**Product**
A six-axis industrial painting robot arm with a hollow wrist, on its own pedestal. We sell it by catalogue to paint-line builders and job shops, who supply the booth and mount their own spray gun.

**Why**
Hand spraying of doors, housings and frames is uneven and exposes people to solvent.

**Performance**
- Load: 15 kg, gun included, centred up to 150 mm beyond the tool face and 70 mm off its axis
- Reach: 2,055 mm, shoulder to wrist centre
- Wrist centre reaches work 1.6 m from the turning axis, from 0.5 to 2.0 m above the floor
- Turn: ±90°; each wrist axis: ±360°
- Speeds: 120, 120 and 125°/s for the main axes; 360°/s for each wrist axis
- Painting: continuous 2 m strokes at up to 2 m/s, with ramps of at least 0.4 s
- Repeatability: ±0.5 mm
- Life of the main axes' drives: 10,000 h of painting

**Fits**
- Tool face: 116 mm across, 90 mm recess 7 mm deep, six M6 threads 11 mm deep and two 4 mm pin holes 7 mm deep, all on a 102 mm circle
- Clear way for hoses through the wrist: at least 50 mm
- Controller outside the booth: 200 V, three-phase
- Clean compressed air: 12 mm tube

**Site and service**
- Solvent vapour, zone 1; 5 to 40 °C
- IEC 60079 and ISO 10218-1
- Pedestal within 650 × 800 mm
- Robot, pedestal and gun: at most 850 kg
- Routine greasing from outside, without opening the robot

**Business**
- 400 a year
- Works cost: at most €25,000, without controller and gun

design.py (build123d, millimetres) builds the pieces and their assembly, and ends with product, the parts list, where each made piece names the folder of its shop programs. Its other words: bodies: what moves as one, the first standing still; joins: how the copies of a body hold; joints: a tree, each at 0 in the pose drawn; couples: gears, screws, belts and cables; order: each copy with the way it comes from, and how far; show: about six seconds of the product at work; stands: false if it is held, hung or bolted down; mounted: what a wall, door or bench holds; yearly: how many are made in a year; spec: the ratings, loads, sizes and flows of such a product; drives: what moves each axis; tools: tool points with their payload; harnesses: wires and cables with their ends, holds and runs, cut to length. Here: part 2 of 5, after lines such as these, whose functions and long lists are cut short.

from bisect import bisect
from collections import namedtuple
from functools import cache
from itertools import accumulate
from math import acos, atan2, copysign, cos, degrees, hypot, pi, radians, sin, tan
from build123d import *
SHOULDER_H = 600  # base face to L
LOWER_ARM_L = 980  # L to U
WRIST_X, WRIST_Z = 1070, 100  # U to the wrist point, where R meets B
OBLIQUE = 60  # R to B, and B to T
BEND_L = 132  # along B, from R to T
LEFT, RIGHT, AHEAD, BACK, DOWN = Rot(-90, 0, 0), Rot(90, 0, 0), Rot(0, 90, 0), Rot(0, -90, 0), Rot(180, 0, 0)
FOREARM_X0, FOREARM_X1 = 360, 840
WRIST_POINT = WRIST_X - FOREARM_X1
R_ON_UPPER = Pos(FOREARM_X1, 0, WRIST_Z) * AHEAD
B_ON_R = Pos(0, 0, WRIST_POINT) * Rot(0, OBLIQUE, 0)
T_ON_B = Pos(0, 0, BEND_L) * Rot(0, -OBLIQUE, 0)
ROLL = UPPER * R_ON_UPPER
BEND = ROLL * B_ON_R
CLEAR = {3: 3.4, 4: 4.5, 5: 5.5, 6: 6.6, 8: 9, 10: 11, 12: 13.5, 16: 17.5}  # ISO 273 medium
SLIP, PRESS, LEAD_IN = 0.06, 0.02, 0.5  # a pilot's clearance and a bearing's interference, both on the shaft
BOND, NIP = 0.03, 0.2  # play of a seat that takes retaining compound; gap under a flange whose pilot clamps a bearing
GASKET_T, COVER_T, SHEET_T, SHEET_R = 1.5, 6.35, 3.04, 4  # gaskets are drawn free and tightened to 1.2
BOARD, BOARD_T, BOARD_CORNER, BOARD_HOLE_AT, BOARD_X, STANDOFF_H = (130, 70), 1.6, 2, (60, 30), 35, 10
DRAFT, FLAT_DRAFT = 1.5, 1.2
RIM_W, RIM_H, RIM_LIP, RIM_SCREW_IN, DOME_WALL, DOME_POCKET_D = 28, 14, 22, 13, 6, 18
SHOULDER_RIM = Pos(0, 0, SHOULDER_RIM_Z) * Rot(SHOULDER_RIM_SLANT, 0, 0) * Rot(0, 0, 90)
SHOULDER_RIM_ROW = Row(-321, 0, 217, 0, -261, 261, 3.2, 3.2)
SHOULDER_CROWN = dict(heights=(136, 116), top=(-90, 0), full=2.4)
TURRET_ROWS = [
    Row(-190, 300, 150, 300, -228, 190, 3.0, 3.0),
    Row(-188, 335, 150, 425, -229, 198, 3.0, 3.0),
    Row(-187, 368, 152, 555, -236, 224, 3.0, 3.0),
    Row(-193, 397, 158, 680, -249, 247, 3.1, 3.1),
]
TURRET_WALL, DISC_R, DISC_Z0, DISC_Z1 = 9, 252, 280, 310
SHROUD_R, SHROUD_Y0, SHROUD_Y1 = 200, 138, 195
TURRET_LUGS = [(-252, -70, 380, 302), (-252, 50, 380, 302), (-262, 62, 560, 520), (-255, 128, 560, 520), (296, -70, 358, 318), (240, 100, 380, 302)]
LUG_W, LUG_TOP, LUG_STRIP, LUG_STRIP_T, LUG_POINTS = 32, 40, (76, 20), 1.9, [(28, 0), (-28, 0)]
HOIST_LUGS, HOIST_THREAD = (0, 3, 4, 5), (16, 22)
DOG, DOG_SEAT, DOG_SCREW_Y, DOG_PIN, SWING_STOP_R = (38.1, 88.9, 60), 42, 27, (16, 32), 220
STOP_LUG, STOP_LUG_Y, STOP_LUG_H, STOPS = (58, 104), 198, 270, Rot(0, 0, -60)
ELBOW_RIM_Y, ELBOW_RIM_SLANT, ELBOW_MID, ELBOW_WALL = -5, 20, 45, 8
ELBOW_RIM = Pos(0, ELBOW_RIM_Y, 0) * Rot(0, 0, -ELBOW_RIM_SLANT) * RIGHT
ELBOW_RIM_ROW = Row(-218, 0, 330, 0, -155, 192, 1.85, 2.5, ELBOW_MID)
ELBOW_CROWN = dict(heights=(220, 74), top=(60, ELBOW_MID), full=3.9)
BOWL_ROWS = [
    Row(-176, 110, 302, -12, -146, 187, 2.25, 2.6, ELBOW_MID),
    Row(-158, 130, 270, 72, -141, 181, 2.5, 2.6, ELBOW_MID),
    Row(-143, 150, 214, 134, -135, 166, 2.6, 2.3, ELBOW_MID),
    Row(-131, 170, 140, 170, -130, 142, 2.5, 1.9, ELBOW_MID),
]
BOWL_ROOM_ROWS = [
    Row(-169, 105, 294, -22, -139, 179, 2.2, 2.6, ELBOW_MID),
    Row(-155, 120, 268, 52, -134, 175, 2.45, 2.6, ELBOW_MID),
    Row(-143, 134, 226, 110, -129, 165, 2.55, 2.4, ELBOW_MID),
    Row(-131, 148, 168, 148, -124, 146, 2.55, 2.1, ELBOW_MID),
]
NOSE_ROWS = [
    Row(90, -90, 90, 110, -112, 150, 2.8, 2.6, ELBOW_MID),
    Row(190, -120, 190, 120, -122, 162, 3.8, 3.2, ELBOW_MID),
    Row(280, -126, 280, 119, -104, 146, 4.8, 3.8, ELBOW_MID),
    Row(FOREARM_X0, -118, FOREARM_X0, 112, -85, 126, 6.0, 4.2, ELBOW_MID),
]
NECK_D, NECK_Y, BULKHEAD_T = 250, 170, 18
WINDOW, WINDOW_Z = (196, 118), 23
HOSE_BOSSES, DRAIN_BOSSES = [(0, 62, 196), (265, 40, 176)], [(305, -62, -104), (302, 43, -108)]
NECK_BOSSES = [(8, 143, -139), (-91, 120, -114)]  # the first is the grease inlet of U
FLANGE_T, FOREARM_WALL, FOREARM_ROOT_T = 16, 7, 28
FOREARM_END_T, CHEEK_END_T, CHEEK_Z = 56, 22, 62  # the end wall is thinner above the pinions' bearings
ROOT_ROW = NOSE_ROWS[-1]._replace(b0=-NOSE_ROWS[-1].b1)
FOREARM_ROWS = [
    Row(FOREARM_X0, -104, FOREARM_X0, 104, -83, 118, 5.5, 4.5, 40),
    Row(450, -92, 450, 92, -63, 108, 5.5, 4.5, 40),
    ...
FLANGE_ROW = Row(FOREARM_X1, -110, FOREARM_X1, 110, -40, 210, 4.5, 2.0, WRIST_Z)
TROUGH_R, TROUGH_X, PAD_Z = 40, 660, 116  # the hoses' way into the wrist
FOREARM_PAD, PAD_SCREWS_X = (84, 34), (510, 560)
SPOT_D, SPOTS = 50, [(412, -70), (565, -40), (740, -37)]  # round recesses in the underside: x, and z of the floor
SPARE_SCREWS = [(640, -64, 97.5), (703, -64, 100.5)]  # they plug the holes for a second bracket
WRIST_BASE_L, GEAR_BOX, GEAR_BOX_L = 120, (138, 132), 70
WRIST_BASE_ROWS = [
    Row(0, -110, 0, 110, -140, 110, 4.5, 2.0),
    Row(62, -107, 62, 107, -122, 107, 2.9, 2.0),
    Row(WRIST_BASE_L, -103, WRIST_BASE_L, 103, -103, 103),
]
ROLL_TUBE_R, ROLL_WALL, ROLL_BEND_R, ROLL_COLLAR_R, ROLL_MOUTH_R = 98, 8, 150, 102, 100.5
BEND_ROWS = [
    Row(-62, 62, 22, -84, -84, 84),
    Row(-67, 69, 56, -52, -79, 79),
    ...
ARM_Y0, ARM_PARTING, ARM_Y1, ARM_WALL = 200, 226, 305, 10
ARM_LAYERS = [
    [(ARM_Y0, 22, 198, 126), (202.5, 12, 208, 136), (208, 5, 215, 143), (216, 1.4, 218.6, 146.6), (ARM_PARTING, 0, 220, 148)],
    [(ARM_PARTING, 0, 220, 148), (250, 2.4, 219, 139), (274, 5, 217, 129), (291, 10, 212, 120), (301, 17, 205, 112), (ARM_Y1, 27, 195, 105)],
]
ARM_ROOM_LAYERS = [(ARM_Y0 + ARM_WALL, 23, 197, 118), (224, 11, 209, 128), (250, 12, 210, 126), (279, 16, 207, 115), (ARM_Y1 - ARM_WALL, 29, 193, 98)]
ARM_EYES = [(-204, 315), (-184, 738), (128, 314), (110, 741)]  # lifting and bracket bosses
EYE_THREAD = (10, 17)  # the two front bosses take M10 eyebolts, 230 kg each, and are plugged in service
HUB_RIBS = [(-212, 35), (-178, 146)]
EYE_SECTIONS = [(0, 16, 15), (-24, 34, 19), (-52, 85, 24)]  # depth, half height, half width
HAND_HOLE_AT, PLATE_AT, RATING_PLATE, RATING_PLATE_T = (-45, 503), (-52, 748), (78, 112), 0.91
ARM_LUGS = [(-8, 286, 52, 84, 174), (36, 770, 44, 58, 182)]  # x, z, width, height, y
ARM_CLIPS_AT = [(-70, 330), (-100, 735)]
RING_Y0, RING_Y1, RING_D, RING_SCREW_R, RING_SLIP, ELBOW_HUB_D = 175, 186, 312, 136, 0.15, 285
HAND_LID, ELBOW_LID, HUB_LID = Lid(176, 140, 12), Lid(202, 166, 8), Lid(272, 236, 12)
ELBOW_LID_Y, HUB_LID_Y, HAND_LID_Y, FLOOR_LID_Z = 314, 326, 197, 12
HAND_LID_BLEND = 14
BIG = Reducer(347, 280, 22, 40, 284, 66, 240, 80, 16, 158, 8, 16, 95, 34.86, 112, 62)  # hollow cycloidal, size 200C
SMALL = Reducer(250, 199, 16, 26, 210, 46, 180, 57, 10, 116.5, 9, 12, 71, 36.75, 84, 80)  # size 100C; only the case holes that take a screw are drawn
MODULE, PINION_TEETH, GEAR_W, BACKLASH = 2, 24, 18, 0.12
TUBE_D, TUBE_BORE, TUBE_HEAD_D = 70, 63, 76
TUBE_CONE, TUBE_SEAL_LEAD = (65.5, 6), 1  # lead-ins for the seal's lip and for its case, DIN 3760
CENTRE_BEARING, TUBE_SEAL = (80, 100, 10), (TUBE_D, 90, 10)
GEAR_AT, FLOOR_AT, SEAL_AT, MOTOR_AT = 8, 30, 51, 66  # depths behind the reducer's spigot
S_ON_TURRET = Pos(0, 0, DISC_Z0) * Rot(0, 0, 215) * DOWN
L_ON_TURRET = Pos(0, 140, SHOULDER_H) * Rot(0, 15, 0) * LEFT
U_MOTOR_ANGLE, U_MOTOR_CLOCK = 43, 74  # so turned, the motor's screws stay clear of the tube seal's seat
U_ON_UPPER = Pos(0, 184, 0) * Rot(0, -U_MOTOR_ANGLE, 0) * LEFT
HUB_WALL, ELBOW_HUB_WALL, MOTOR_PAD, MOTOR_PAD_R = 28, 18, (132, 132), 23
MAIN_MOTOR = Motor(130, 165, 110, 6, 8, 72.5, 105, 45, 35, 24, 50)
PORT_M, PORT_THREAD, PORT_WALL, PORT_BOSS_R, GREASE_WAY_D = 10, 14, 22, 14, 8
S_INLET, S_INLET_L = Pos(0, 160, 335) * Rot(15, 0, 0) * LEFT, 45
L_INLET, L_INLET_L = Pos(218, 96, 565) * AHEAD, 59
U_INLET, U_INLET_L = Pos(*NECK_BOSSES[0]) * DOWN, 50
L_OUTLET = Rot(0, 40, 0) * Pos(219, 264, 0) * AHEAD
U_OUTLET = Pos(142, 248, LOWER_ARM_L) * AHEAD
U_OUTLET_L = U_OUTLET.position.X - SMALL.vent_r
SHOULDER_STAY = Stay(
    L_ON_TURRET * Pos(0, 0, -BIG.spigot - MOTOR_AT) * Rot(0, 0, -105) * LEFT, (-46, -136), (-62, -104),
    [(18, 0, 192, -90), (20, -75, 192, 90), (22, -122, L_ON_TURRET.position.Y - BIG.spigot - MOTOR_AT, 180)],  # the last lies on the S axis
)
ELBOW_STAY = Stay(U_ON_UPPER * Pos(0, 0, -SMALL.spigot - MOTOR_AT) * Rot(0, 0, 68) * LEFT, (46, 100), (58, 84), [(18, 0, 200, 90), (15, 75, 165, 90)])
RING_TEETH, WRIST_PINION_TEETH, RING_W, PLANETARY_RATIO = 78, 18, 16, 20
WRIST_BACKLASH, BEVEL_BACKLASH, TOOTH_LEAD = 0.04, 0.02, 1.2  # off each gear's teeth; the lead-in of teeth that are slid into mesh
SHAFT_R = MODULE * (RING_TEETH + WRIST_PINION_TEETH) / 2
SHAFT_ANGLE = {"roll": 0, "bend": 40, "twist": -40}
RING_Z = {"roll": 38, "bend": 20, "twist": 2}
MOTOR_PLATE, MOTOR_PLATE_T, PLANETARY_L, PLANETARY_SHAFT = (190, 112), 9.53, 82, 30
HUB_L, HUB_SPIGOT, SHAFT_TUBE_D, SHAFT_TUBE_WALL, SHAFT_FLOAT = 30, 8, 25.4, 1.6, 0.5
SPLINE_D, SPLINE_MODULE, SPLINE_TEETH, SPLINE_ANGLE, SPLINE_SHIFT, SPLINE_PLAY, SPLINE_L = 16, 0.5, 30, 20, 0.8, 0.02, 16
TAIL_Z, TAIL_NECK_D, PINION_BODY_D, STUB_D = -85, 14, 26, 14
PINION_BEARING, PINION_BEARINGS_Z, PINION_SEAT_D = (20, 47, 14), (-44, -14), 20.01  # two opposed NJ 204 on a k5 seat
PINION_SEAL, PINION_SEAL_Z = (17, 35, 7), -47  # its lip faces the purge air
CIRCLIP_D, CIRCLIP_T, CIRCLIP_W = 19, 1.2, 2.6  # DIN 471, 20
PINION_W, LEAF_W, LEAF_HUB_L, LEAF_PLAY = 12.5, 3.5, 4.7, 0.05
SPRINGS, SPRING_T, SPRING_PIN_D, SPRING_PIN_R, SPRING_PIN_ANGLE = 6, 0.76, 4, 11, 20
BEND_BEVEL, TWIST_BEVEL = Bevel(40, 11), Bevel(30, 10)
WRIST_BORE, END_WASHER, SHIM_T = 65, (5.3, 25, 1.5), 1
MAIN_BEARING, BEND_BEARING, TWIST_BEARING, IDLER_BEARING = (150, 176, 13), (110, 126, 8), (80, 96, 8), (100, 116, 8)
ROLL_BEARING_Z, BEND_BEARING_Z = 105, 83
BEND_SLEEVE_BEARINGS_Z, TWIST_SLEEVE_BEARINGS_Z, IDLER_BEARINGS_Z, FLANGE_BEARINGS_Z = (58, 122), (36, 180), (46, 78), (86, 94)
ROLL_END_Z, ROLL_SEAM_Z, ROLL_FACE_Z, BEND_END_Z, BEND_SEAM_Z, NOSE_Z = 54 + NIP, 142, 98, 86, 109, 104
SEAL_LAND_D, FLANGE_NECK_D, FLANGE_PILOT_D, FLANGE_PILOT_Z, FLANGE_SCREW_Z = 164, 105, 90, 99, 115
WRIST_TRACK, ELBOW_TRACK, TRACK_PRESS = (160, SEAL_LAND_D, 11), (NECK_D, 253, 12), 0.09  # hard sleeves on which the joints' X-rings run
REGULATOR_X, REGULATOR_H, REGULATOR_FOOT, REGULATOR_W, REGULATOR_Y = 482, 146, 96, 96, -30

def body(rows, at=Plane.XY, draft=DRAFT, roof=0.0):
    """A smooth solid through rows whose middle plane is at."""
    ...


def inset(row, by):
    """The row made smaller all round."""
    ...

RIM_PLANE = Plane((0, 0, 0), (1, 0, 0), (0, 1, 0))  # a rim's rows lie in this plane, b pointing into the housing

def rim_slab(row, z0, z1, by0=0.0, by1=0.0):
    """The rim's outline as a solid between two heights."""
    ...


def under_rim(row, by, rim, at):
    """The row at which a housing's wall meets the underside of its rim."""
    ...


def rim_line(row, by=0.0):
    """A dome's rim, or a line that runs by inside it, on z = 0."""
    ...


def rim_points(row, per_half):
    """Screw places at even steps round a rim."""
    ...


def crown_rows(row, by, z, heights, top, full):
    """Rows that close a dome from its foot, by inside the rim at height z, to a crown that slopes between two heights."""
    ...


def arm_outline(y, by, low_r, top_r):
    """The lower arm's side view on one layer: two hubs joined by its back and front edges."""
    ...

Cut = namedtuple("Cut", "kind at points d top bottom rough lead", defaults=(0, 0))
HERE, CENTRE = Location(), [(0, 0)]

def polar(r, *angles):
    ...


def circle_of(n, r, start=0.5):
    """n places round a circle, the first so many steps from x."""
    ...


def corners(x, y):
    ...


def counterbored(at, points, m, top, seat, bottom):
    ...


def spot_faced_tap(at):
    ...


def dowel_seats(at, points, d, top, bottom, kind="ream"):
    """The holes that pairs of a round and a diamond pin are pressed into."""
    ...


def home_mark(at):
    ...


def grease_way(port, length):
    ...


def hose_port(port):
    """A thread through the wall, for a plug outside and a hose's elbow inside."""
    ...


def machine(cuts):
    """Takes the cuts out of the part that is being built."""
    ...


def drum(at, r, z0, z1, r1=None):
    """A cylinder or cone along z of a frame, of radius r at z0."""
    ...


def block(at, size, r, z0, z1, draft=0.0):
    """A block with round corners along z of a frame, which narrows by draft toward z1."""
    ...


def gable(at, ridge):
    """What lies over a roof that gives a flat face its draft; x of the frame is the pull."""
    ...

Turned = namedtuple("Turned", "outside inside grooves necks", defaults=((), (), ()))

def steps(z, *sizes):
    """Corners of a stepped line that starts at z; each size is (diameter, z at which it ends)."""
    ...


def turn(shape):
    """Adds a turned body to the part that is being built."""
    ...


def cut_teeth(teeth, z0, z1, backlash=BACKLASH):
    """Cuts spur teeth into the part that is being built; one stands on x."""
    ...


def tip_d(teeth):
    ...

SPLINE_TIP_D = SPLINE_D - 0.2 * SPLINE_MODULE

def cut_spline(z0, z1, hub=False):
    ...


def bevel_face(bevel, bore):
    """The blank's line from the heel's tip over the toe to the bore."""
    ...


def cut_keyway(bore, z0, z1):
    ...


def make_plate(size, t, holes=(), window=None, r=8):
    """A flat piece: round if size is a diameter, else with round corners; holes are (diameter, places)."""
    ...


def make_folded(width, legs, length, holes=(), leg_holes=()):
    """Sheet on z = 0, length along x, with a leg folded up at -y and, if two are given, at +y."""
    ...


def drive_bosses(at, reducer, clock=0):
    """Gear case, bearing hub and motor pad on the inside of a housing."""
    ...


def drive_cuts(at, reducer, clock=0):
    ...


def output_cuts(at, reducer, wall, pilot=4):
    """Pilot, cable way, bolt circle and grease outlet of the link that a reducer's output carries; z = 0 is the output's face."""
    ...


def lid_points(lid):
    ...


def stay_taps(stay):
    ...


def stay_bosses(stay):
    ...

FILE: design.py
def make_encoder_board():
    return make_plate(BOARD, BOARD_T, [(3.2, corners(*BOARD_HOLE_AT))], r=BOARD_CORNER)


def make_lid(lid):
    return make_plate(lid.d, COVER_T, [(CLEAR[5], lid_points(lid))])


def make_lid_gasket(lid):
    return make_plate(lid.d, GASKET_T, [(CLEAR[5], lid_points(lid))], lid.opening)


# ================================================================ turret and domes
SHOULDER_POINTS, ELBOW_POINTS = rim_points(SHOULDER_RIM_ROW, 10), rim_points(ELBOW_RIM_ROW, 8)
SHOULDER_AXIS = Pos(0, 0, SHOULDER_H) * LEFT
DOG_PLACE, DOG_POINTS = STOPS * Pos(-SWING_STOP_R, 0, DISC_Z0) * DOWN, [(0, DOG_SCREW_Y), (0, -DOG_SCREW_Y)]
DOG_CUTS = [*counterbored(HERE, DOG_POINTS, 12, DOG[2], DOG_SEAT, 0), Cut("ream", HERE, CENTRE, DOG_PIN[0], 0, DOG_PIN[1] / 2)]
LUG_FACES = [Pos(x, y, z) * (AHEAD if x > 0 else BACK) for x, y, z, _ in TURRET_LUGS]
LUG_CUTS = [
    *(Cut("tap", face, LUG_POINTS, 6, 0, -12) for face in LUG_FACES),
    *(Cut("tap", LUG_FACES[k], CENTRE, HOIST_THREAD[0], 0, -HOIST_THREAD[1]) for k in HOIST_LUGS),
]
TURRET_JIG_CUTS = [
    *(cut for cut in LUG_CUTS if cut.at.position.X > 0),
    home_mark(Pos(DISC_R, 0, DISC_Z0 + 5) * AHEAD),
    home_mark(Pos(-SHROUD_R, SHROUD_Y1 - 5, SHOULDER_H) * BACK),
    *grease_way(S_INLET, S_INLET_L),
    *grease_way(L_INLET, L_INLET_L),
]
TURRET_CUTS = [
    *drive_cuts(S_ON_TURRET, BIG),
    Cut("tap", DOG_PLACE, DOG_POINTS, 12, 0, -21),
    Cut("ream", DOG_PLACE, CENTRE, DOG_PIN[0], 0, -DOG_PIN[1] / 2 - 1),
    Cut("bore", L_ON_TURRET, CENTRE, BIG.d + 7, SHROUD_Y1 - L_ON_TURRET.position.Y, 0, BIG.spigot_d - 8),
    *drive_cuts(L_ON_TURRET, BIG),
    Cut("tap", SHOULDER_RIM, SHOULDER_POINTS, 8, 0, -13),
    stay_taps(SHOULDER_STAY),
    *(cut for cut in LUG_CUTS if cut.at.position.X < 0),
]


@cache
def turret_outside():
    with BuildPart() as turret:
        add(body([*TURRET_ROWS, under_rim(SHOULDER_RIM_ROW, 4, SHOULDER_RIM, Plane.YZ)], Plane.YZ))
        add(SHOULDER_RIM * rim_slab(SHOULDER_RIM_ROW, -RIM_LIP, 0))
        with BuildSketch(Plane.XZ) as disc:
            Polygon((0, DISC_Z0), (DISC_R, DISC_Z0), (DISC_R, DISC_Z1), (176, DISC_Z1 + 12), (0, DISC_Z1 + 24), align=None)
            fillet(disc.vertices().group_by(Axis.X)[-1].sort_by(Axis.Y)[-1], 6)
        revolve(axis=Axis.Z)
        add(drum(SHOULDER_AXIS, SHROUD_R, SHROUD_Y0 + 6, SHROUD_Y1))
        add(drum(SHOULDER_AXIS, SHROUD_R, SHROUD_Y0 + 6, 96, SHROUD_R - 48))
        for face, (_, _, z, foot) in zip(LUG_FACES, TURRET_LUGS):
            add(block(Pos(0, 0, (LUG_TOP + foot - z) / 2) * face, (z + LUG_TOP - foot, LUG_W), 9, 0, -125, -3))
        add([drum(S_INLET, PORT_BOSS_R - 1, 0, 14 - S_INLET_L, PORT_BOSS_R), drum(L_INLET, PORT_BOSS_R + 3, 0, 10 - L_INLET_L, PORT_BOSS_R + 7)])
    return turret.part


@cache
def turret_room():
    floor = DISC_Z0 + 26
    rows = [inset(row, TURRET_WALL) for row in TURRET_ROWS]
    with BuildPart() as room:
        add(body([rows[0]._replace(b0=floor, b1=floor), *rows[1:], under_rim(SHOULDER_RIM_ROW, 6 + TURRET_WALL, SHOULDER_RIM, Plane.YZ)], Plane.YZ))
        add(SHOULDER_RIM * rim_slab(SHOULDER_RIM_ROW, -RIM_LIP, 40, RIM_W, RIM_W))
    return room.part


def turret_bosses():
    rings = [drum(S_ON_TURRET, BIG.case_r + 16, -20, -41), drum(L_ON_TURRET, BIG.case_r + 16, 0, -41), drum(L_ON_TURRET, BIG.d / 2 + 12, 30, -9)]
    bridges = [drum(S_INLET, PORT_BOSS_R, -15, 6 - S_INLET_L), drum(L_INLET, PORT_BOSS_R + 3, -5, 5 - L_INLET_L, PORT_BOSS_R + 7)]
    behind_hoist_thread = drum(LUG_FACES[HOIST_LUGS[0]], 15, -30, -42)
    return [*rings, *bridges, behind_hoist_thread, *drive_bosses(S_ON_TURRET, BIG), *drive_bosses(L_ON_TURRET, BIG), *stay_bosses(SHOULDER_STAY)]


def make_turret():
    with BuildPart() as turret:
        add(turret_outside())
        add(turret_room(), mode=Mode.SUBTRACT)
        add(turret_bosses())
        machine(TURRET_CUTS + TURRET_JIG_CUTS)
    return turret.part


def make_stop_dog():
    with BuildPart() as dog:
        Box(*DOG, align=(Align.CENTER, Align.CENTER, Align.MIN))
        machine(DOG_CUTS)
    return dog.part


def make_lug_strip():
    return make_plate(LUG_STRIP, LUG_STRIP_T, [(CLEAR[6], LUG_POINTS)], r=6)


def dome_outside(row, crown):
    with BuildPart() as dome:
        add(rim_slab(row, 0, RIM_H, 0, 0.6))
        add(body(crown_rows(row, 6, RIM_H, **crown), RIM_PLANE))
    return dome.part


def dome_room(row, crown, bosses=()):
    """The hollow follows the crown. It stands upright behind the screw pockets, or, where weight counts, leaves a boss behind each."""
    inner = dict(crown, heights=[h - DOME_WALL for h in crown["heights"]])
    with BuildPart() as room:
        add(body(crown_rows(row, 7 + DOME_WALL, RIM_H, **inner), RIM_PLANE))
        if bosses:
            add(rim_slab(row, -10, RIM_H + 2, RIM_W, RIM_W + 1))
            add([drum(Pos(*p), DOME_POCKET_D / 2 + 5, 0, 200, DOME_POCKET_D / 2 + 9) for p in bosses], mode=Mode.SUBTRACT)
        else:
            add(rim_slab(row, -20, RIM_H))
            add(rim_slab(row, -10, 260, RIM_W, RIM_W + 10), mode=Mode.INTERSECT)
    return room.part


def dome_cuts(points, m):
    return [Cut("sink", HERE, points, DOME_POCKET_D, 125, RIM_H - 1), Cut("drill", HERE, points, CLEAR[m], 0, RIM_H - 1)]


def make_dome(row, crown, points, m, bosses=()):
    with BuildPart() as dome:
        add(dome_outside(row, crown))
        add(dome_room(row, crown, bosses), mode=Mode.SUBTRACT)
        machine(dome_cuts(points, m))
    return dome.part


def make_shoulder_dome():
    return make_dome(SHOULDER_RIM_ROW, SHOULDER_CROWN, SHOULDER_POINTS, 8)


def make_elbow_dome():
    return make_dome(ELBOW_RIM_ROW, ELBOW_CROWN, ELBOW_POINTS, 6, bosses=ELBOW_POINTS)


def make_dome_gasket(row, points, m):
    with BuildPart() as gasket:
        with BuildSketch():
            add(Face(rim_line(row, 1)))
            add(Face(rim_line(row, RIM_W - 1)), mode=Mode.SUBTRACT)
            with Locations(*points):
                Circle(CLEAR[m] / 2, mode=Mode.SUBTRACT)
        extrude(amount=GASKET_T, dir=(0, 0, 1))
    return gasket.part


def make_shoulder_dome_gasket():
    return make_dome_gasket(SHOULDER_RIM_ROW, SHOULDER_POINTS, 8)


def make_elbow_dome_gasket():
    return make_dome_gasket(ELBOW_RIM_ROW, ELBOW_POINTS, 6)


# ================================================================ lower arm
def on_arm(x, z):
    """A frame on the lower arm whose z is the arm's y."""
    return Pos(x, 0, z) * LEFT


HUB, ELBOW_HUB, HAND_HOLE = on_arm(0, 0), on_arm(0, LOWER_ARM_L), on_arm(*HAND_HOLE_AT)
L_OUTPUT = HUB * Pos(0, 0, L_ON_TURRET.position.Y + BIG.out)
U_OUTPUT = ELBOW_HUB * Pos(0, 0, U_ON_UPPER.position.Y + SMALL.out)
EYE_FACES = [Pos(x, ARM_PARTING, z) * (AHEAD if x > 0 else BACK) for x, z in ARM_EYES]
INNER_CLIP = HAND_HOLE * Pos(-26, 0, ARM_Y1 - 26) * DOWN
ARM_EARTH = HAND_HOLE * Pos(38, 20, ARM_Y1 - 26) * DOWN
OUTER_CLIPS = [on_arm(*p) * Pos(0, 0, ARM_Y1 + 12) for p in ARM_CLIPS_AT]
BUTTON = on_arm(ARM_LUGS[0][0], ARM_LUGS[0][1] - 12) * Pos(0, 0, ARM_LUGS[0][4]) * DOWN
RING_POINTS = circle_of(18, RING_SCREW_R)
ARM_CUTS = [
    Cut("bore", L_OUTPUT, CENTRE, BIG.nose_d + 8, -20, -4, 76),
    *output_cuts(L_OUTPUT, BIG, HUB_WALL),
    Cut("seat", ELBOW_HUB, CENTRE, SMALL.d + 7, RING_Y1, 223, SMALL.nose_d),
    Cut("bore", U_OUTPUT, CENTRE, SMALL.nose_d + 8, -18, -4, 76),
    *output_cuts(U_OUTPUT, SMALL, ELBOW_HUB_WALL),
    Cut("tap", ELBOW_HUB, RING_POINTS, 6, RING_Y1, RING_Y1 + 12),
    Cut("tap", HAND_HOLE, lid_points(HAND_LID), 5, HAND_LID_Y, HAND_LID_Y + 10),
    Cut("tap", HUB, lid_points(HUB_LID), 5, HUB_LID_Y, HUB_LID_Y - 10),
    Cut("tap", ELBOW_HUB, lid_points(ELBOW_LID), 5, ELBOW_LID_Y, ELBOW_LID_Y - 10),
    Cut("sink", ARM_EARTH, CENTRE, 28, 2, 0),
    *(Cut("tap", at, CENTRE, 6, 0, -12) for at in (INNER_CLIP, ARM_EARTH, BUTTON, *OUTER_CLIPS)),
    *(Cut("tap", at, CENTRE, 6, 0, -12) for at in EYE_FACES[:2]),
]
ARM_JIG_CUTS = [
    home_mark(Pos(-217, 211, 0) * BACK),
    hose_port(L_OUTLET),
    *grease_way(U_OUTLET, U_OUTLET_L),
    *(Cut("tap", at, CENTRE, EYE_THREAD[0], 0, -EYE_THREAD[1]) for at in EYE_FACES[2:]),
]


@cache
def arm_outside():
    with BuildPart() as arm:
        for layers in ARM_LAYERS:
            add(Solid.make_loft([arm_outline(*layer) for layer in layers]))
        add(drum(ELBOW_HUB, ELBOW_HUB_D / 2, RING_Y1, ARM_PARTING - 4, ELBOW_HUB_D / 2 + 1))
        add([
            drum(HAND_HOLE, HAND_LID.d / 2, HAND_LID_Y, ARM_Y0 + 4, HAND_LID.d / 2 + HAND_LID_BLEND),
            drum(HUB, HUB_LID.d / 2 + 1, HUB_LID_Y, ARM_Y1 - 4, HUB_LID.d / 2 + 8),
            drum(ELBOW_HUB, ELBOW_LID.d / 2, ELBOW_LID_Y, ARM_Y1 - 4, ELBOW_LID.d / 2 + 1),
            *(drum(at, 12, 0, -16, 15) for at in OUTER_CLIPS),
            *(drum(on_arm(*p), 14, ARM_PARTING, y, r) for p in HUB_RIBS for y, r in ((ARM_Y1 - 18, 11), (ARM_Y0 + 12, 6))),
            *(block(on_arm(x, z), (w, h), 16, ARM_Y0 + 4, y, 12) for x, z, w, h, y in ARM_LUGS),
        ])
        ovals = [Wire([Edge.make_ellipse(*size, Plane.XY.offset(z))]) for z, *size in EYE_SECTIONS]
        eye = Solid.make_loft(ovals) + Solid.extrude(Face(ovals[-1]), (0, 0, -ARM_WALL))
        add([at * eye for at in EYE_FACES])
    return arm.part


@cache
def arm_room():
    with BuildPart() as room:
        add(Solid.make_loft([arm_outline(*layer) for layer in ARM_ROOM_LAYERS]))
        add([
            drum(L_OUTPUT, 186, -20, HUB_WALL - 3, 142),
            drum(L_OUTPUT, HUB_LID.opening / 2 - 4, 0, HUB_WALL),
            drum(ELBOW_HUB, 152, ARM_Y0, U_OUTPUT.position.Y + ELBOW_HUB_WALL - 3, 124),
            drum(U_OUTPUT, ELBOW_LID.opening / 2 - 1, 0, ELBOW_HUB_WALL),
            drum(HAND_HOLE, HAND_LID.d / 2 + 2, ARM_Y0, ARM_Y0 + 14),
            drum(L_OUTLET, PORT_BOSS_R, 0, -PORT_WALL),
            drum(U_OUTLET, PORT_M, 0, -U_OUTLET_L),
            *(drum(at, 12, proud, -22, 15) for at, proud in ((INNER_CLIP, 0), (ARM_EARTH, 2))),
        ], mode=Mode.SUBTRACT)
        add([
            drum(HUB, HUB_LID.opening / 2, ARM_Y1 - 12, HUB_LID_Y + 5),
            drum(ELBOW_HUB, ELBOW_LID.opening / 2, ARM_Y1 - 12, ELBOW_LID_Y + 5),
            drum(HAND_HOLE, HAND_LID.opening / 2, ARM_Y0 + 20, HAND_LID_Y - 5),
        ])
    return room.part


def make_lower_arm():
    with BuildPart() as arm:
        add(arm_outside())
        add(arm_room(), mode=Mode.SUBTRACT)
        machine(ARM_CUTS + ARM_JIG_CUTS)
    return arm.part


def make_rating_plate():
    return make_plate(RATING_PLATE, RATING_PLATE_T, r=3)


def seal_groove(land, cord, z):
    """The groove in a ring for an X-ring that runs on this land, squeezed by 7 %."""
    return [(land + 1.86 * cord, z - 0.55 * cord, z + 0.55 * cord)]


def seal_track(size):
    bore, outer, width = size
    return plain_ring(bore - TRACK_PRESS, outer, width)


ELBOW_SEAL = (ELBOW_TRACK[1], 3.53, RING_Y0 + 4)
ELBOW_RING = Turned(steps(RING_Y0, (RING_D, RING_Y1), (SMALL.d + 7 - RING_SLIP, RING_Y1 + 3)), steps(RING_Y0, (ELBOW_SEAL[0] + 0.6, RING_Y1 + 3)), seal_groove(*ELBOW_SEAL))
ELBOW_RING_CUTS = [Cut("drill", HERE, RING_POINTS, CLEAR[6], RING_Y0, RING_Y1)]
ELBOW_RING_MARK = home_mark(Pos(0, -RING_D / 2, (RING_Y0 + RING_Y1) / 2) * RIGHT)
BOSS_CAP = Turned(steps(0, (31, 7)), steps(0, (CLEAR[6], 3), (12, 7)))


def make_turned(shape, cuts=()):
    with BuildPart() as piece:
        turn(shape)
        if cuts:
            machine(cuts)
    return piece.part


def make_elbow_ring():
    return make_turned(ELBOW_RING, [*ELBOW_RING_CUTS, ELBOW_RING_MARK])


def make_seal_track(size):
    return make_turned(seal_track(size))


def make_boss_cap():
    return make_turned(BOSS_CAP)


# ================================================================ elbow housing and forearm
ROOT = Pos(FOREARM_X0, 0, 0) * Rot(0, 0, 90) * RIGHT  # the joint face: x is the arm's y, y its z
ROOT_POINTS = [(y, z) for z in (-56, 96) for y in (-60, -20, 20, 60)]
ROOT_DOWELS = [(40, 96), (-40, -56)]
PLATE_POINTS, PLATE_DOWELS = [(-55, -23), (55, -23), (-60, 70), (60, 70)], [(-82, 68), (82, 68)]
SHAFT_POINTS = {axis: polar(SHAFT_R, angle)[0] for axis, angle in SHAFT_ANGLE.items()}
PLANETARY_POINTS = [(y, WRIST_Z - x) for x, y in SHAFT_POINTS.values()]
ELBOW_CUTS = [
    Cut("spigot", U_ON_UPPER, CENTRE, NECK_D, 0, NECK_Y + 1 - U_ON_UPPER.position.Y, NECK_D + 40),
    *drive_cuts(U_ON_UPPER, SMALL, U_MOTOR_CLOCK),
    Cut("tap", ELBOW_RIM, ELBOW_POINTS, 6, 0, -12),
    Cut("drill", ROOT, ROOT_POINTS, CLEAR[8], 0, -BULKHEAD_T),
    Cut("ream", ROOT, ROOT_DOWELS, 6, 0, -9),
    *(Cut("tap", HERE, [(x, y)], 6, z, z - 13) for x, y, z in HOSE_BOSSES),
    *(Cut("tap", HERE, [(x, y)], 6, z, z + 12) for x, y, z in DRAIN_BOSSES),
    *spot_faced_tap(Pos(*NECK_BOSSES[1]) * DOWN),
    *grease_way(U_INLET, U_INLET_L),
    stay_taps(ELBOW_STAY),
]
ELBOW_MARK = home_mark(Pos(0, 164, 148) * Rot(-45, 0, 0))


def above_rim(z):
    return block(ELBOW_RIM, (1200, 900), 10, z, 400)


@cache
def elbow_outside():
    with BuildPart() as elbow:
        add(body(NOSE_ROWS))
        add(above_rim(-5), mode=Mode.SUBTRACT)
        add(body([under_rim(ELBOW_RIM_ROW, 4, ELBOW_RIM, Plane.XY), *BOWL_ROWS]) + ELBOW_RIM * rim_slab(ELBOW_RIM_ROW, -RIM_LIP, 0))
        add(drum(LEFT, NECK_D / 2 + 2, NECK_Y, U_ON_UPPER.position.Y))
        add([drum(Pos(x, y), 12, z, z - copysign(45, z), 17) for x, y, z in HOSE_BOSSES + DRAIN_BOSSES])
        add([drum(Pos(x, y), 10, z, z + 24, 13) for x, y, z in NECK_BOSSES])
    return elbow.part


@cache
def elbow_room():
    with BuildPart() as room:
        add(body([inset(row, ELBOW_WALL) for row in NOSE_ROWS]))
        add([above_rim(-5 - ELBOW_WALL), block(ROOT, (400, 400), 10, -BULKHEAD_T, 10)], mode=Mode.SUBTRACT)
        add(ELBOW_RIM * rim_slab(ELBOW_RIM_ROW, -RIM_LIP, 0, 2, 2), mode=Mode.SUBTRACT)
        bowl = body([under_rim(ELBOW_RIM_ROW, 5 + ELBOW_WALL, ELBOW_RIM, Plane.XY), *BOWL_ROOM_ROWS])
        add(bowl + ELBOW_RIM * rim_slab(ELBOW_RIM_ROW, -RIM_LIP, 40, RIM_W, RIM_W))
        add(block(ROOT * Pos(0, WINDOW_Z), (WINDOW[0] - 6, 70), 8, -110, -10))
    return room.part


def elbow_bosses():
    inner = [drum(Pos(x, y), 9, z - copysign(4, z), z - copysign(22, z)) for x, y, z in HOSE_BOSSES + DRAIN_BOSSES + NECK_BOSSES[1:]]
    return [*drive_bosses(U_ON_UPPER, SMALL, U_MOTOR_CLOCK), *stay_bosses(ELBOW_STAY), *inner, drum(U_INLET, PORT_BOSS_R - 2, -10, 5 - U_INLET_L)]


def make_elbow_housing():
    with BuildPart() as elbow:
        add(elbow_outside())
        add(elbow_room(), mode=Mode.SUBTRACT)
        add(elbow_bosses())
        add(block(ROOT * Pos(0, WINDOW_Z), WINDOW, 14, 1, -BULKHEAD_T - 2), mode=Mode.SUBTRACT)
        machine([*ELBOW_CUTS, ELBOW_MARK])
    return elbow.part


WRIST_REAR_POINTS = polar(98, *range(120, 241, 20))
WRIST_FRONT_POINTS = [(120, 52), (125, 22), (125, -22), (120, -52)]
WRIST_DOWELS = polar(98, 102, -102)
LINER_SEAT_D, LINER_SEAT_L, LINER_POINTS = 86, 8, circle_of(2, 50)
SHAFT_WINDOW, SHAFT_WINDOW_Z = (158, 60), 16
FOREARM_CUTS = [
    Cut("bore", R_ON_UPPER, list(SHAFT_POINTS.values()), 30, 0, -FOREARM_END_T - 2),
    Cut("seat", R_ON_UPPER, list(SHAFT_POINTS.values()), PINION_BEARING[1], 0, PINION_BEARINGS_Z[0], 30),
    Cut("seat", R_ON_UPPER, list(SHAFT_POINTS.values()), PINION_SEAL[1], PINION_BEARINGS_Z[0], PINION_SEAL_Z - PINION_SEAL[2], 30),
    Cut("seat", R_ON_UPPER, CENTRE, LINER_SEAT_D, 0, -LINER_SEAT_L, 66),
    Cut("drill", R_ON_UPPER, WRIST_REAR_POINTS, CLEAR[5], 0, -FLANGE_T),
    Cut("sink", R_ON_UPPER, WRIST_REAR_POINTS, 10, -FLANGE_T - 3, -FLANGE_T + 5),
    Cut("tap", R_ON_UPPER, WRIST_FRONT_POINTS, 5, 0, -13),
    *dowel_seats(R_ON_UPPER, WRIST_DOWELS, 6, 0, -8),
    Cut("tap", R_ON_UPPER, LINER_POINTS, 5, 0, -11),
    Cut("tap", ROOT, ROOT_POINTS, 8, 0, 20),
    *dowel_seats(ROOT, ROOT_DOWELS + PLATE_DOWELS, 6, 0, 8),
    Cut("tap", ROOT, PLATE_POINTS, 6, 0, 14),
    Cut("tap", HERE, [(x, 0) for x in PAD_SCREWS_X], 6, PAD_Z, PAD_Z - 12),
    *(Cut("sink", HERE, [(x, 0)], SPOT_D, z - 10, z) for x, z in SPOTS),
    *(Cut("sink", HERE, [(x, y)], 13, z + 6, z) for x, y, z in SPARE_SCREWS),
    *(Cut("tap", HERE, [(x, y)], 6, z, z - 12) for x, y, z in SPARE_SCREWS),
]


def trough(more=0.0):
    """The open channel in the forearm's back that leads the hoses into the wrist."""
    with BuildPart() as channel:
        with BuildSketch(Plane.XY.offset(WRIST_Z)):
            r = TROUGH_R + more
            Polygon((TROUGH_X - 60 - more, 0), (FOREARM_X1 + 30, 0), (FOREARM_X1 + 30, r), (TROUGH_X + 30, r), (TROUGH_X - 60 - more, 12 + more), align=None)
        revolve(axis=Axis((0, 0, WRIST_Z), (1, 0, 0)))
    return channel.part


def scoops(more=0.0):
    """The hollow in each cheek, which ends at the root's flange."""
    return [Solid.make_cone(48 + more, 20 + more, 190, Plane((FOREARM_X0 - 10, side * 141, -18), z_dir=(190, -side * 34, 22))) for side in (1, -1)]


@cache
def forearm_outside():
    front, back = FOREARM_X0 + FLANGE_T + 5, FOREARM_X1 - FLANGE_T - 5
    with BuildPart() as forearm:
        add(body(FOREARM_ROWS, draft=0, roof=DRAFT))
        add(body([FLANGE_ROW._replace(a0=back, a1=back), FLANGE_ROW], draft=0, roof=DRAFT) - gable(Pos(FOREARM_X1 - FOREARM_X0, 0) * ROOT * DOWN, FLANGE_T + 2.6))
        add(scoops(), mode=Mode.SUBTRACT)
        add(body([ROOT_ROW, ROOT_ROW._replace(a0=front, a1=front)], draft=0, roof=DRAFT) - gable(ROOT, FLANGE_T))
        add(block(Pos(sum(PAD_SCREWS_X) / 2, 0), FOREARM_PAD, 16, PAD_Z, PAD_Z - 17))
    return forearm.part

@cache
def forearm_room():
    with BuildPart() as room:
        add(body([inset(row, FOREARM_WALL) for row in FOREARM_ROWS], draft=0, roof=DRAFT))
        add(block(ROOT, (400, 400), 10, FOREARM_ROOT_T, FOREARM_X1 - CHEEK_END_T - FOREARM_X0), mode=Mode.INTERSECT)
        add(block(Pos(FOREARM_X1, 0), (2 * FOREARM_END_T, 400), 10, -100, CHEEK_Z), mode=Mode.SUBTRACT)
        add([trough(FOREARM_WALL), *scoops(FOREARM_WALL)], mode=Mode.SUBTRACT)
        add([drum(Pos(x, 0), SPOT_D / 2 + FOREARM_WALL, z - 10, z + FOREARM_WALL + 1) for x, z in SPOTS], mode=Mode.SUBTRACT)
        add([block(Pos(x, y), (20, 50), 9, z + 5, z - 21) for x, y, z in SPARE_SCREWS], mode=Mode.SUBTRACT)
        add(block(ROOT * Pos(0, SHAFT_WINDOW_Z), SHAFT_WINDOW, 14, -30, FOREARM_ROOT_T + 4))
    return room.part


def make_forearm():
    with BuildPart() as forearm:
        add(forearm_outside())
        add([forearm_room(), trough()], mode=Mode.SUBTRACT)
        machine(FOREARM_CUTS)
    return forearm.part


PLANETARY_SCREWS = [(x + u, y + v) for x, y in PLANETARY_POINTS for u, v in circle_of(4, 26)]
PLANETARY_SUNK = 5.3
PURGE_AT, PURGE_RETURN_AT = (42, -11), (-42, -11)
MOTOR_PLATE_CUTS = [
    Cut("seat", HERE, PLANETARY_POINTS, 40, 0, -MOTOR_PLATE_T - 0.5, 38),
    *counterbored(HERE, PLANETARY_SCREWS, 5, 0, -PLANETARY_SUNK, -MOTOR_PLATE_T),
    Cut("drill", HERE, [*PLATE_POINTS, PURGE_RETURN_AT], CLEAR[6], 0, -MOTOR_PLATE_T),
    Cut("tap through", HERE, [PURGE_AT], 8, 0, -MOTOR_PLATE_T),
    Cut("ream through", HERE, PLATE_DOWELS, 6, 0, -MOTOR_PLATE_T),
]
REGULATOR_POINTS = [(20 + x, REGULATOR_H - 30) for x in (15, -15)]
REGULATOR_FOOT_POINTS = [(REGULATOR_Y, x - REGULATOR_X - REGULATOR_FOOT / 2) for x in PAD_SCREWS_X]


def make_motor_plate():
    with BuildPart() as plate:
        add(block(Pos(0, WINDOW_Z), MOTOR_PLATE, 12, 0, -MOTOR_PLATE_T))
        machine(MOTOR_PLATE_CUTS)
    return plate.part


def make_regulator_bracket():
    return make_folded(REGULATOR_FOOT, (REGULATOR_H,), REGULATOR_W, [(CLEAR[6], REGULATOR_FOOT_POINTS)], [(CLEAR[5], REGULATOR_POINTS)])


# ================================================================ wrist housings
ROLL_RING_POINTS = polar(96, 20, 85, 150, -150, -85, -20)
BEND_RING_POINTS = polar(94, *range(-120, 121, 40))
NOSE_RING_POINTS = circle_of(8, 62.5)
SPIGOT_POINTS = circle_of(10, 69)
SHOULDER_D = MAIN_BEARING[1] - 8
# Grease ports of the ring gears and of the two bevel meshes
SPUR_PORT, ROLL_PORT, BEND_PORT = Pos(GEAR_BOX[0] - 1, 0, 35) * AHEAD, Pos(20, ROLL_TUBE_R, 218) * LEFT, Pos(73, 0, 3) * AHEAD
GEAR_ROOM_D, GEAR_ROOM_L, PINION_ROOM_L = 176, 72, 65
WRIST_BASE_CUTS = [
    Cut("bore", HERE, CENTRE, GEAR_ROOM_D, 0, GEAR_ROOM_L, SHOULDER_D - 8),
    Cut("bore", HERE, list(SHAFT_POINTS.values()), tip_d(WRIST_PINION_TEETH) + 3, 0, PINION_ROOM_L),  # their rims retain the pinions' bearings
    Cut("sink", HERE, ROLL_RING_POINTS, 10.5, 0, 80),
    Cut("drill", HERE, WRIST_FRONT_POINTS, CLEAR[5], 0, 40),
    Cut("tap", HERE, WRIST_REAR_POINTS, 5, 0, 12),
    Cut("ream", HERE, WRIST_DOWELS, 6, 0, 9),
    Cut("bore", HERE, CENTRE, SHOULDER_D, WRIST_BASE_L, GEAR_ROOM_L - 1, SHOULDER_D - 8),
    Cut("seat", HERE, CENTRE, MAIN_BEARING[1] + BOND, WRIST_BASE_L, ROLL_BEARING_Z, SHOULDER_D),
    Cut("drill", HERE, ROLL_RING_POINTS, CLEAR[5], WRIST_BASE_L, 80),
    Cut("sink", HERE, WRIST_FRONT_POINTS, 10.5, 90, 40),
]
PORT_CUTS = [Cut("tap through", at, CENTRE, 10, 0.5, -wall) for at, wall in ((SPUR_PORT, 20), (ROLL_PORT, 9), (BEND_PORT, 15))]
WRIST_PLANE = Plane((0, 0, 0), (0, 0, 1), (-1, 0, 0))


def wrist_base_outside():
    with BuildPart() as base:
        add(body(WRIST_BASE_ROWS, WRIST_PLANE, draft=0))
        add(block(Pos(GEAR_BOX[0] - 40, 0), (80, GEAR_BOX[1]), 12, 0, GEAR_BOX_L, DRAFT))
    return base.part


def make_wrist_base():
    with BuildPart() as base:
        add(wrist_base_outside())
        machine([*WRIST_BASE_CUTS, PORT_CUTS[0]])
    return base.part


def spigot_cuts(at, end, bearing, seam, clear):
    """A housing's spigot: seat and shoulder for its main bearing, the seat of the seal's track, and the gear's screws."""
    shoulder = bearing + MAIN_BEARING[2]
    return [
        Cut("spigot", at, CENTRE, MAIN_BEARING[0] - BOND, end, shoulder, 180),
        Cut("shoulder", at, CENTRE, MAIN_BEARING[0] + 8, shoulder, shoulder + 1.5, 180),
        Cut("shoulder", at, CENTRE, WRIST_TRACK[0], shoulder + 1.5, seam, clear),
        Cut("tap", at, SPIGOT_POINTS, 4, end, end + 10.5),
    ]


ROLL_START_Z = WRIST_POINT - ROLL_BEND_R * tan(radians(OBLIQUE / 2))
ROLL_CORE_D = 118
ROLL_MARK = home_mark(Pos(1 - ROLL_COLLAR_R, 0, ROLL_SEAM_Z + 4) * BACK)
ROLL_CUTS = [
    *spigot_cuts(HERE, ROLL_END_Z, ROLL_BEARING_Z, ROLL_SEAM_Z, 212),
    Cut("bore", HERE, CENTRE, BEND_BEARING[1] - 2.5, ROLL_END_Z, ROLL_SEAM_Z - 4, ROLL_CORE_D),
    Cut("seat", HERE, CENTRE, BEND_BEARING[1], ROLL_END_Z, BEND_SLEEVE_BEARINGS_Z[1] + BEND_BEARING[2], BEND_BEARING[1] - 2.5),
    Cut("bore", B_ON_R, CENTRE, SHOULDER_D, ROLL_FACE_Z, 62, SHOULDER_D - 8),
    Cut("seat", B_ON_R, CENTRE, MAIN_BEARING[1] + BOND, ROLL_FACE_Z, BEND_BEARING_Z, SHOULDER_D),
    Cut("tap", B_ON_R, BEND_RING_POINTS, 4, ROLL_FACE_Z, ROLL_FACE_Z - 8),
]


def roll_tube(r, start, end):
    """The bend of the roll housing between two angles."""
    pivot = Axis((ROLL_BEND_R, 0, ROLL_START_Z), (0, 1, 0))
    return Solid.revolve(Face(Wire.make_circle(r, Plane.XY.offset(ROLL_START_Z))).rotate(pivot, start), end - start, pivot)


def roll_outside():
    with BuildPart() as housing:
        add(roll_tube(ROLL_TUBE_R, 0, OBLIQUE))
        add(drum(HERE, ROLL_COLLAR_R, ROLL_SEAM_Z, ROLL_SEAM_Z + 8, 100))
        add(drum(B_ON_R, ROLL_MOUTH_R, ROLL_FACE_Z, ROLL_FACE_Z - 15, 100))
        add(drum(HERE, SEAL_LAND_D / 2 + 3, ROLL_SEAM_Z, ROLL_END_Z, MAIN_BEARING[0] / 2 + 6))
    return housing.part


def roll_room():
    with BuildPart() as room:
        add(roll_tube(ROLL_TUBE_R - ROLL_WALL, 0, OBLIQUE))
        add([drum(HERE, 120, ROLL_SEAM_Z, ROLL_SEAM_Z + 10), drum(B_ON_R, 120, ROLL_FACE_Z, ROLL_FACE_Z - 22)], mode=Mode.SUBTRACT)
        add([drum(HERE, 70, ROLL_SEAM_Z - 6, ROLL_SEAM_Z + 12), drum(B_ON_R, SHOULDER_D / 2 - 4, ROLL_FACE_Z - 24, ROLL_FACE_Z + 35)])
        add(drum(HERE, ROLL_CORE_D / 2, ROLL_END_Z - 35, ROLL_SEAM_Z))
    return room.part


def make_roll_housing():
    with BuildPart() as housing:
        add(roll_outside())
        add(roll_room(), mode=Mode.SUBTRACT)
        machine([*ROLL_CUTS, PORT_CUTS[1], ROLL_MARK])
    return housing.part


B_ON_T = T_ON_B.inverse()
BEND_CORE_D, BEND_HOLLOW_D, BEND_HOLLOW_L = 98, 116, 77  # the hollow keeps the wall even and the wrist light
BEND_MARK = home_mark(B_ON_T * Pos(0, 82.5, BEND_SEAM_Z + 7) * LEFT)
BEND_CUTS = [
    *spigot_cuts(B_ON_T, BEND_END_Z, BEND_BEARING_Z, BEND_SEAM_Z, 212),
    Cut("bore", B_ON_T, CENTRE, IDLER_BEARING[1] - 5, BEND_END_Z, BEND_END_Z + 10, BEND_CORE_D),
    Cut("bore", HERE, CENTRE, IDLER_BEARING[1] - 5, NOSE_Z, FLANGE_BEARINGS_Z[0] - 10, BEND_CORE_D),
    Cut("seat", HERE, CENTRE, IDLER_BEARING[1], NOSE_Z, FLANGE_BEARINGS_Z[0], IDLER_BEARING[1] - 5),
    Cut("tap", HERE, NOSE_RING_POINTS, 3, NOSE_Z, NOSE_Z - 9),
]


def bend_outside():
    with BuildPart() as housing:
        add(body(BEND_ROWS, Plane.XZ))
        add(drum(B_ON_T, SEAL_LAND_D / 2 + 4, BEND_END_Z + 12, BEND_SEAM_Z + 3))
        add(drum(B_ON_T, SEAL_LAND_D / 2 + 4, BEND_END_Z + 12, BEND_END_Z, MAIN_BEARING[0] / 2 + 3))
    return housing.part


def bend_room():
    with BuildPart() as room:
        with BuildSketch(Plane.YZ):
            Circle(BEND_CORE_D / 2 + 11)
            Rectangle(BEND_CORE_D / 2, NOSE_Z + 35, align=Align.MIN)
            Rectangle(100, 400, align=(Align.MIN, Align.CENTER), mode=Mode.INTERSECT)
        revolve(axis=Axis.Z)
        add(drum(B_ON_T, BEND_CORE_D / 2, BEND_END_Z - 35, BEND_L - 31))
        add(drum(HERE, BEND_HOLLOW_D / 2, 0, BEND_HOLLOW_L) - drum(B_ON_T, SEAL_LAND_D, 0, BEND_SEAM_Z + 9))
    return room.part


def make_bend_housing():
    with BuildPart() as housing:
        add(bend_outside())
        add(bend_room(), mode=Mode.SUBTRACT)
        machine([*BEND_CUTS, PORT_CUTS[2], BEND_MARK])
    return housing.part


# ================================================================ gears and tubes of the main drives
INPUT_POINTS = circle_of(6, 50)
MOTOR_PINION_L, MOTOR_PINION_W, MOTOR_SHOULDER, MOTOR_KEY_L = 50, 22, 10, 32
MOTOR_PINION = Turned(
    steps(0, (40, MOTOR_PINION_L - MOTOR_PINION_W), (tip_d(PINION_TEETH), MOTOR_PINION_L)),
    steps(0, (MAIN_MOTOR.shaft_d, 40.5), (32, MOTOR_PINION_L)),
)
PINION_WASHER = Turned(steps(0, (30, 3)), steps(0, (CLEAR[6], 3)))
CENTRE_GEAR_CUTS = counterbored(HERE, INPUT_POINTS, 6, -GEAR_W, -GEAR_W + 9, 0)


def centre_gear(reducer):
    hub = GEAR_AT - FLOOR_AT
    return Turned(steps(hub, (CENTRE_BEARING[0] + 6, -GEAR_W), (tip_d(reducer.teeth), 0)), steps(hub, (CENTRE_BEARING[0] + SLIP, 0)))


def cable_tube(reducer):
    start = -reducer.spigot - SEAL_AT - 9
    outside = [(TUBE_CONE[0], start), *steps(start + TUBE_CONE[1], (TUBE_D, reducer.out - 22), (TUBE_HEAD_D + 0.08, reducer.out))]
    return Turned(outside, steps(start, (TUBE_BORE, reducer.out)))


def make_centre_gear(reducer):
    with BuildPart() as gear:
        turn(centre_gear(reducer))
        machine(CENTRE_GEAR_CUTS)
        cut_teeth(reducer.teeth, -GEAR_W, 0)
    return gear.part


def make_motor_pinion():
    with BuildPart() as pinion:
        turn(MOTOR_PINION)
        cut_keyway(MAIN_MOTOR.shaft_d, 0, MOTOR_PINION_L)
        cut_teeth(PINION_TEETH, MOTOR_PINION_L - MOTOR_PINION_W, MOTOR_PINION_L)
    return pinion.part


def make_pinion_washer():
    return make_turned(PINION_WASHER)


def make_cable_tube(reducer):
    return make_turned(cable_tube(reducer))


# ================================================================ drive lines in the forearm
STUB_L = PINION_W + LEAF_W + LEAF_HUB_L + 4 * LEAF_PLAY
SHAFT_Z0, SHAFT_Z1 = FOREARM_X0 - FOREARM_X1 + 3, -FOREARM_END_T - SHAFT_FLOAT
SHAFT_TUBE_L = SHAFT_Z1 - SHAFT_Z0 - 2 * (HUB_L - HUB_SPIGOT)
CIRCLIP_Z, PINS_TOP = PINION_BEARINGS_Z[0] - CIRCLIP_T, STUB_L - 0.3
HUB_REAMED_D = SPLINE_D - round(2 * SPLINE_MODULE)
SHAFT_HUB = Turned(steps(0, (SHAFT_TUBE_D, HUB_L - HUB_SPIGOT), (22, HUB_L)), [(SPLINE_D + 0.5, 0), *steps(1, (HUB_REAMED_D - 0.5, HUB_L))])
PINION_TIP_D = tip_d(WRIST_PINION_TEETH)
SCISSORS_LEAF = Turned(
    steps(0, (PINION_TIP_D, LEAF_W - TOOTH_LEAD)) + [(PINION_TIP_D - 4 * TOOTH_LEAD, LEAF_W)] + steps(LEAF_W, (17, LEAF_W + LEAF_HUB_L)),
    steps(0, (STUB_D, LEAF_W + LEAF_HUB_L)),
)
# The pinion's pin passes through the leaf, which can thus spring only 0.25 out of line. The end washer shuts both pins in.
PINION_PIN, LEAF_PIN = polar(SPRING_PIN_R, 180 - SPRING_PIN_ANGLE), polar(SPRING_PIN_R, 180 + SPRING_PIN_ANGLE)
SCISSORS_LEAF_CUTS = [Cut("ream through", HERE, LEAF_PIN, SPRING_PIN_D, 0, LEAF_W), Cut("drill", HERE, PINION_PIN, SPRING_PIN_D + 0.3, 0, LEAF_W)]
SPRING_D, SPRING_BORE, SPRING_PRELOAD = 28, 18, 0.35


def pinion_shaft(axis, tail_d=SPLINE_TIP_D):
    """Spline, the seal's track, the bearings' seat, the pinion and the leaf's stub are one piece."""
    z = RING_Z[axis]
    seats = (tail_d, -FOREARM_END_T), (PINION_SEAL[0], PINION_SEAL_Z), (PINION_SEAT_D, 0)
    outside = steps(TAIL_Z, *seats, (PINION_BODY_D, z), (PINION_TIP_D, z + PINION_W), (STUB_D - 0.03, z + STUB_L))
    outside[2] = PINION_SEAL[0], 1.5 - FOREARM_END_T  # a cone leads the seal's lip onto its track
    return Turned(outside, necks=[(TAIL_NECK_D, TAIL_Z + SPLINE_L, -FOREARM_END_T), (CIRCLIP_D, CIRCLIP_Z - 0.1, PINION_BEARINGS_Z[0])])


def pinion_shaft_cuts(axis):
    gear = Pos(0, 0, RING_Z[axis])
    return [Cut("tap", gear, CENTRE, 5, STUB_L, STUB_L - 12), Cut("ream", gear, PINION_PIN, SPRING_PIN_D, PINION_W, PINS_TOP - 16)]


def make_pinion_shaft(axis):
    with BuildPart() as shaft:
        turn(pinion_shaft(axis))
        machine(pinion_shaft_cuts(axis))
        cut_spline(TAIL_Z, TAIL_Z + SPLINE_L)
        cut_teeth(WRIST_PINION_TEETH, RING_Z[axis], RING_Z[axis] + PINION_W, WRIST_BACKLASH)
    return shaft.part


PINION_SPACER = Turned(*(steps(PINION_BEARINGS_Z[0] + PINION_BEARING[2], (d, PINION_BEARINGS_Z[1])) for d in (PINION_BODY_D, PINION_BEARING[0] + 0.2)))


def make_pinion_spacer():
    return make_turned(PINION_SPACER)


def make_shaft_hub():
    with BuildPart() as hub:
        turn(SHAFT_HUB)
        cut_spline(0, HUB_L, hub=True)
    return hub.part


def make_shaft_tube():
    return make_plate(SHAFT_TUBE_D, SHAFT_TUBE_L, window=SHAFT_TUBE_D - 2 * SHAFT_TUBE_WALL)


def make_scissors_leaf():
    with BuildPart() as leaf:
        turn(SCISSORS_LEAF)
        machine(SCISSORS_LEAF_CUTS)
        cut_teeth(WRIST_PINION_TEETH, 0, LEAF_W, WRIST_BACKLASH)
    return leaf.part


def make_scissors_spring():
    """A C whose ends press the pins of pinion and leaf together, so that their teeth fill the ring gear's gaps."""
    with BuildPart() as spring:
        with BuildSketch():
            Circle(SPRING_D / 2)
            Circle(SPRING_BORE / 2, mode=Mode.SUBTRACT)
            with Locations((-SPRING_D / 2, 0)):
                Rectangle(SPRING_D, 2 * (PINION_PIN[0][1] - SPRING_PRELOAD) + SPRING_PIN_D, mode=Mode.SUBTRACT)
        extrude(amount=SPRING_T)
    return spring.part


# ================================================================ gears, sleeves and rings of the wrist
ROLL_TOP, BEND_TOP, TWIST_TOP = (RING_Z[axis] + RING_W for axis in ("roll", "bend", "twist"))
BEND_GEAR_POINTS, TWIST_GEAR_POINTS = circle_of(8, 103 / 2), circle_of(8, 72.5 / 2)
# The tool flange bears only on the inner rings of its matched pair of bearings, and clamps them; a dowel carries the torque.
FLANGE_SCREW_R, FLANGE_SHOULDER_Z, FLANGE_RECESS_Z = 39.5, FLANGE_BEARINGS_Z[1] + IDLER_BEARING[2], FLANGE_PILOT_Z - 2 * NIP
FLANGE_POINTS, FLANGE_DOWEL = circle_of(6, FLANGE_SCREW_R, 0), polar(FLANGE_SCREW_R, 90)
RING_TIP_D, RECESS_D, RECESS, ROLL_GEAR_SEAT = tip_d(RING_TEETH), 138, 10, ROLL_TOP - 8
# A pair of shims, ground to the measured stack, sets the mesh of each sleeve and of the idler, and closes up its inner rings:
# its bearing, link and frame, and the places of the two. The bevels are lapped in pairs as the mesh is set
SHIMS = {
    "Bend shim": (BEND_BEARING, "bend sleeve", ROLL, (BEND_SLEEVE_BEARINGS_Z[0] - SHIM_T, BEND_SLEEVE_BEARINGS_Z[1] + BEND_BEARING[2])),
    "Twist shim": (TWIST_BEARING, "twist sleeve", ROLL, (TWIST_SLEEVE_BEARINGS_Z[0] - SHIM_T, TWIST_SLEEVE_BEARINGS_Z[1] + TWIST_BEARING[2])),
    "Idler shim": (IDLER_BEARING, "idler", BEND, (IDLER_BEARINGS_Z[0] + IDLER_BEARING[2], IDLER_BEARINGS_Z[1] - SHIM_T)),
}
BEND_SHIMS_Z, TWIST_SHIMS_Z, IDLER_SHIMS_Z = (places for *_, places in SHIMS.values())
# The bend sleeve's bearings stand on an inner and an outer spacer that are ground to one length, so no clamping force passes their balls.
# The roll shim is ground 0.02 over the gap that is measured at the outer rings once the roll ring gear clamps the main bearing.
ROLL_SHIM_Z = BEND_SLEEVE_BEARINGS_Z[0] - SHIM_T


def ring_gear_outside(axis, hub):
    z = RING_Z[axis]
    return [(RING_TIP_D - 4 * TOOTH_LEAD, z), *steps(z + TOOTH_LEAD, (RING_TIP_D, z + RING_W), hub)]


RING_GEARS = {
    "roll": Turned(
        ring_gear_outside("roll", (BEND_BEARING[1] - SLIP, ROLL_SHIM_Z)),
        steps(RING_Z["roll"], (BEND_BEARING[1] - 5, ROLL_SHIM_Z)),
    ),
    "bend": Turned(
        ring_gear_outside("bend", (BEND_BEARING[0] + 5, BEND_SHIMS_Z[0])),
        steps(RING_Z["bend"], (RECESS_D, RING_Z["bend"] + RECESS), (TWIST_BEARING[1] - 5, BEND_TOP), (BEND_BEARING[0] + SLIP, BEND_SHIMS_Z[0])),
    ),
    "twist": Turned(
        ring_gear_outside("twist", (TWIST_BEARING[0] + 5, TWIST_SHIMS_Z[0])),
        steps(RING_Z["twist"], (RECESS_D, RING_Z["twist"] + RECESS), (WRIST_BORE + 1, TWIST_TOP), (TWIST_BEARING[0] + SLIP, TWIST_SHIMS_Z[0])),
    ),
}
RING_GEAR_CUTS = {
    "roll": counterbored(HERE, SPIGOT_POINTS, 4, RING_Z["roll"], ROLL_GEAR_SEAT, ROLL_TOP),
    "bend": [Cut("drill", HERE, BEND_GEAR_POINTS, CLEAR[4], RING_Z["bend"] + RECESS, BEND_TOP)],
    "twist": [Cut("drill", HERE, TWIST_GEAR_POINTS, CLEAR[4], RING_Z["twist"] + RECESS, TWIST_TOP)],
}


def facing(line, apex):
    """A bevel's line for a gear whose teeth look along +z toward an apex at this height."""
    return [(d, apex - h) for d, h in line]


BEND_FACE, TWIST_FACE = bevel_face(BEND_BEVEL, TWIST_BEARING[1]), bevel_face(TWIST_BEVEL, WRIST_BORE)
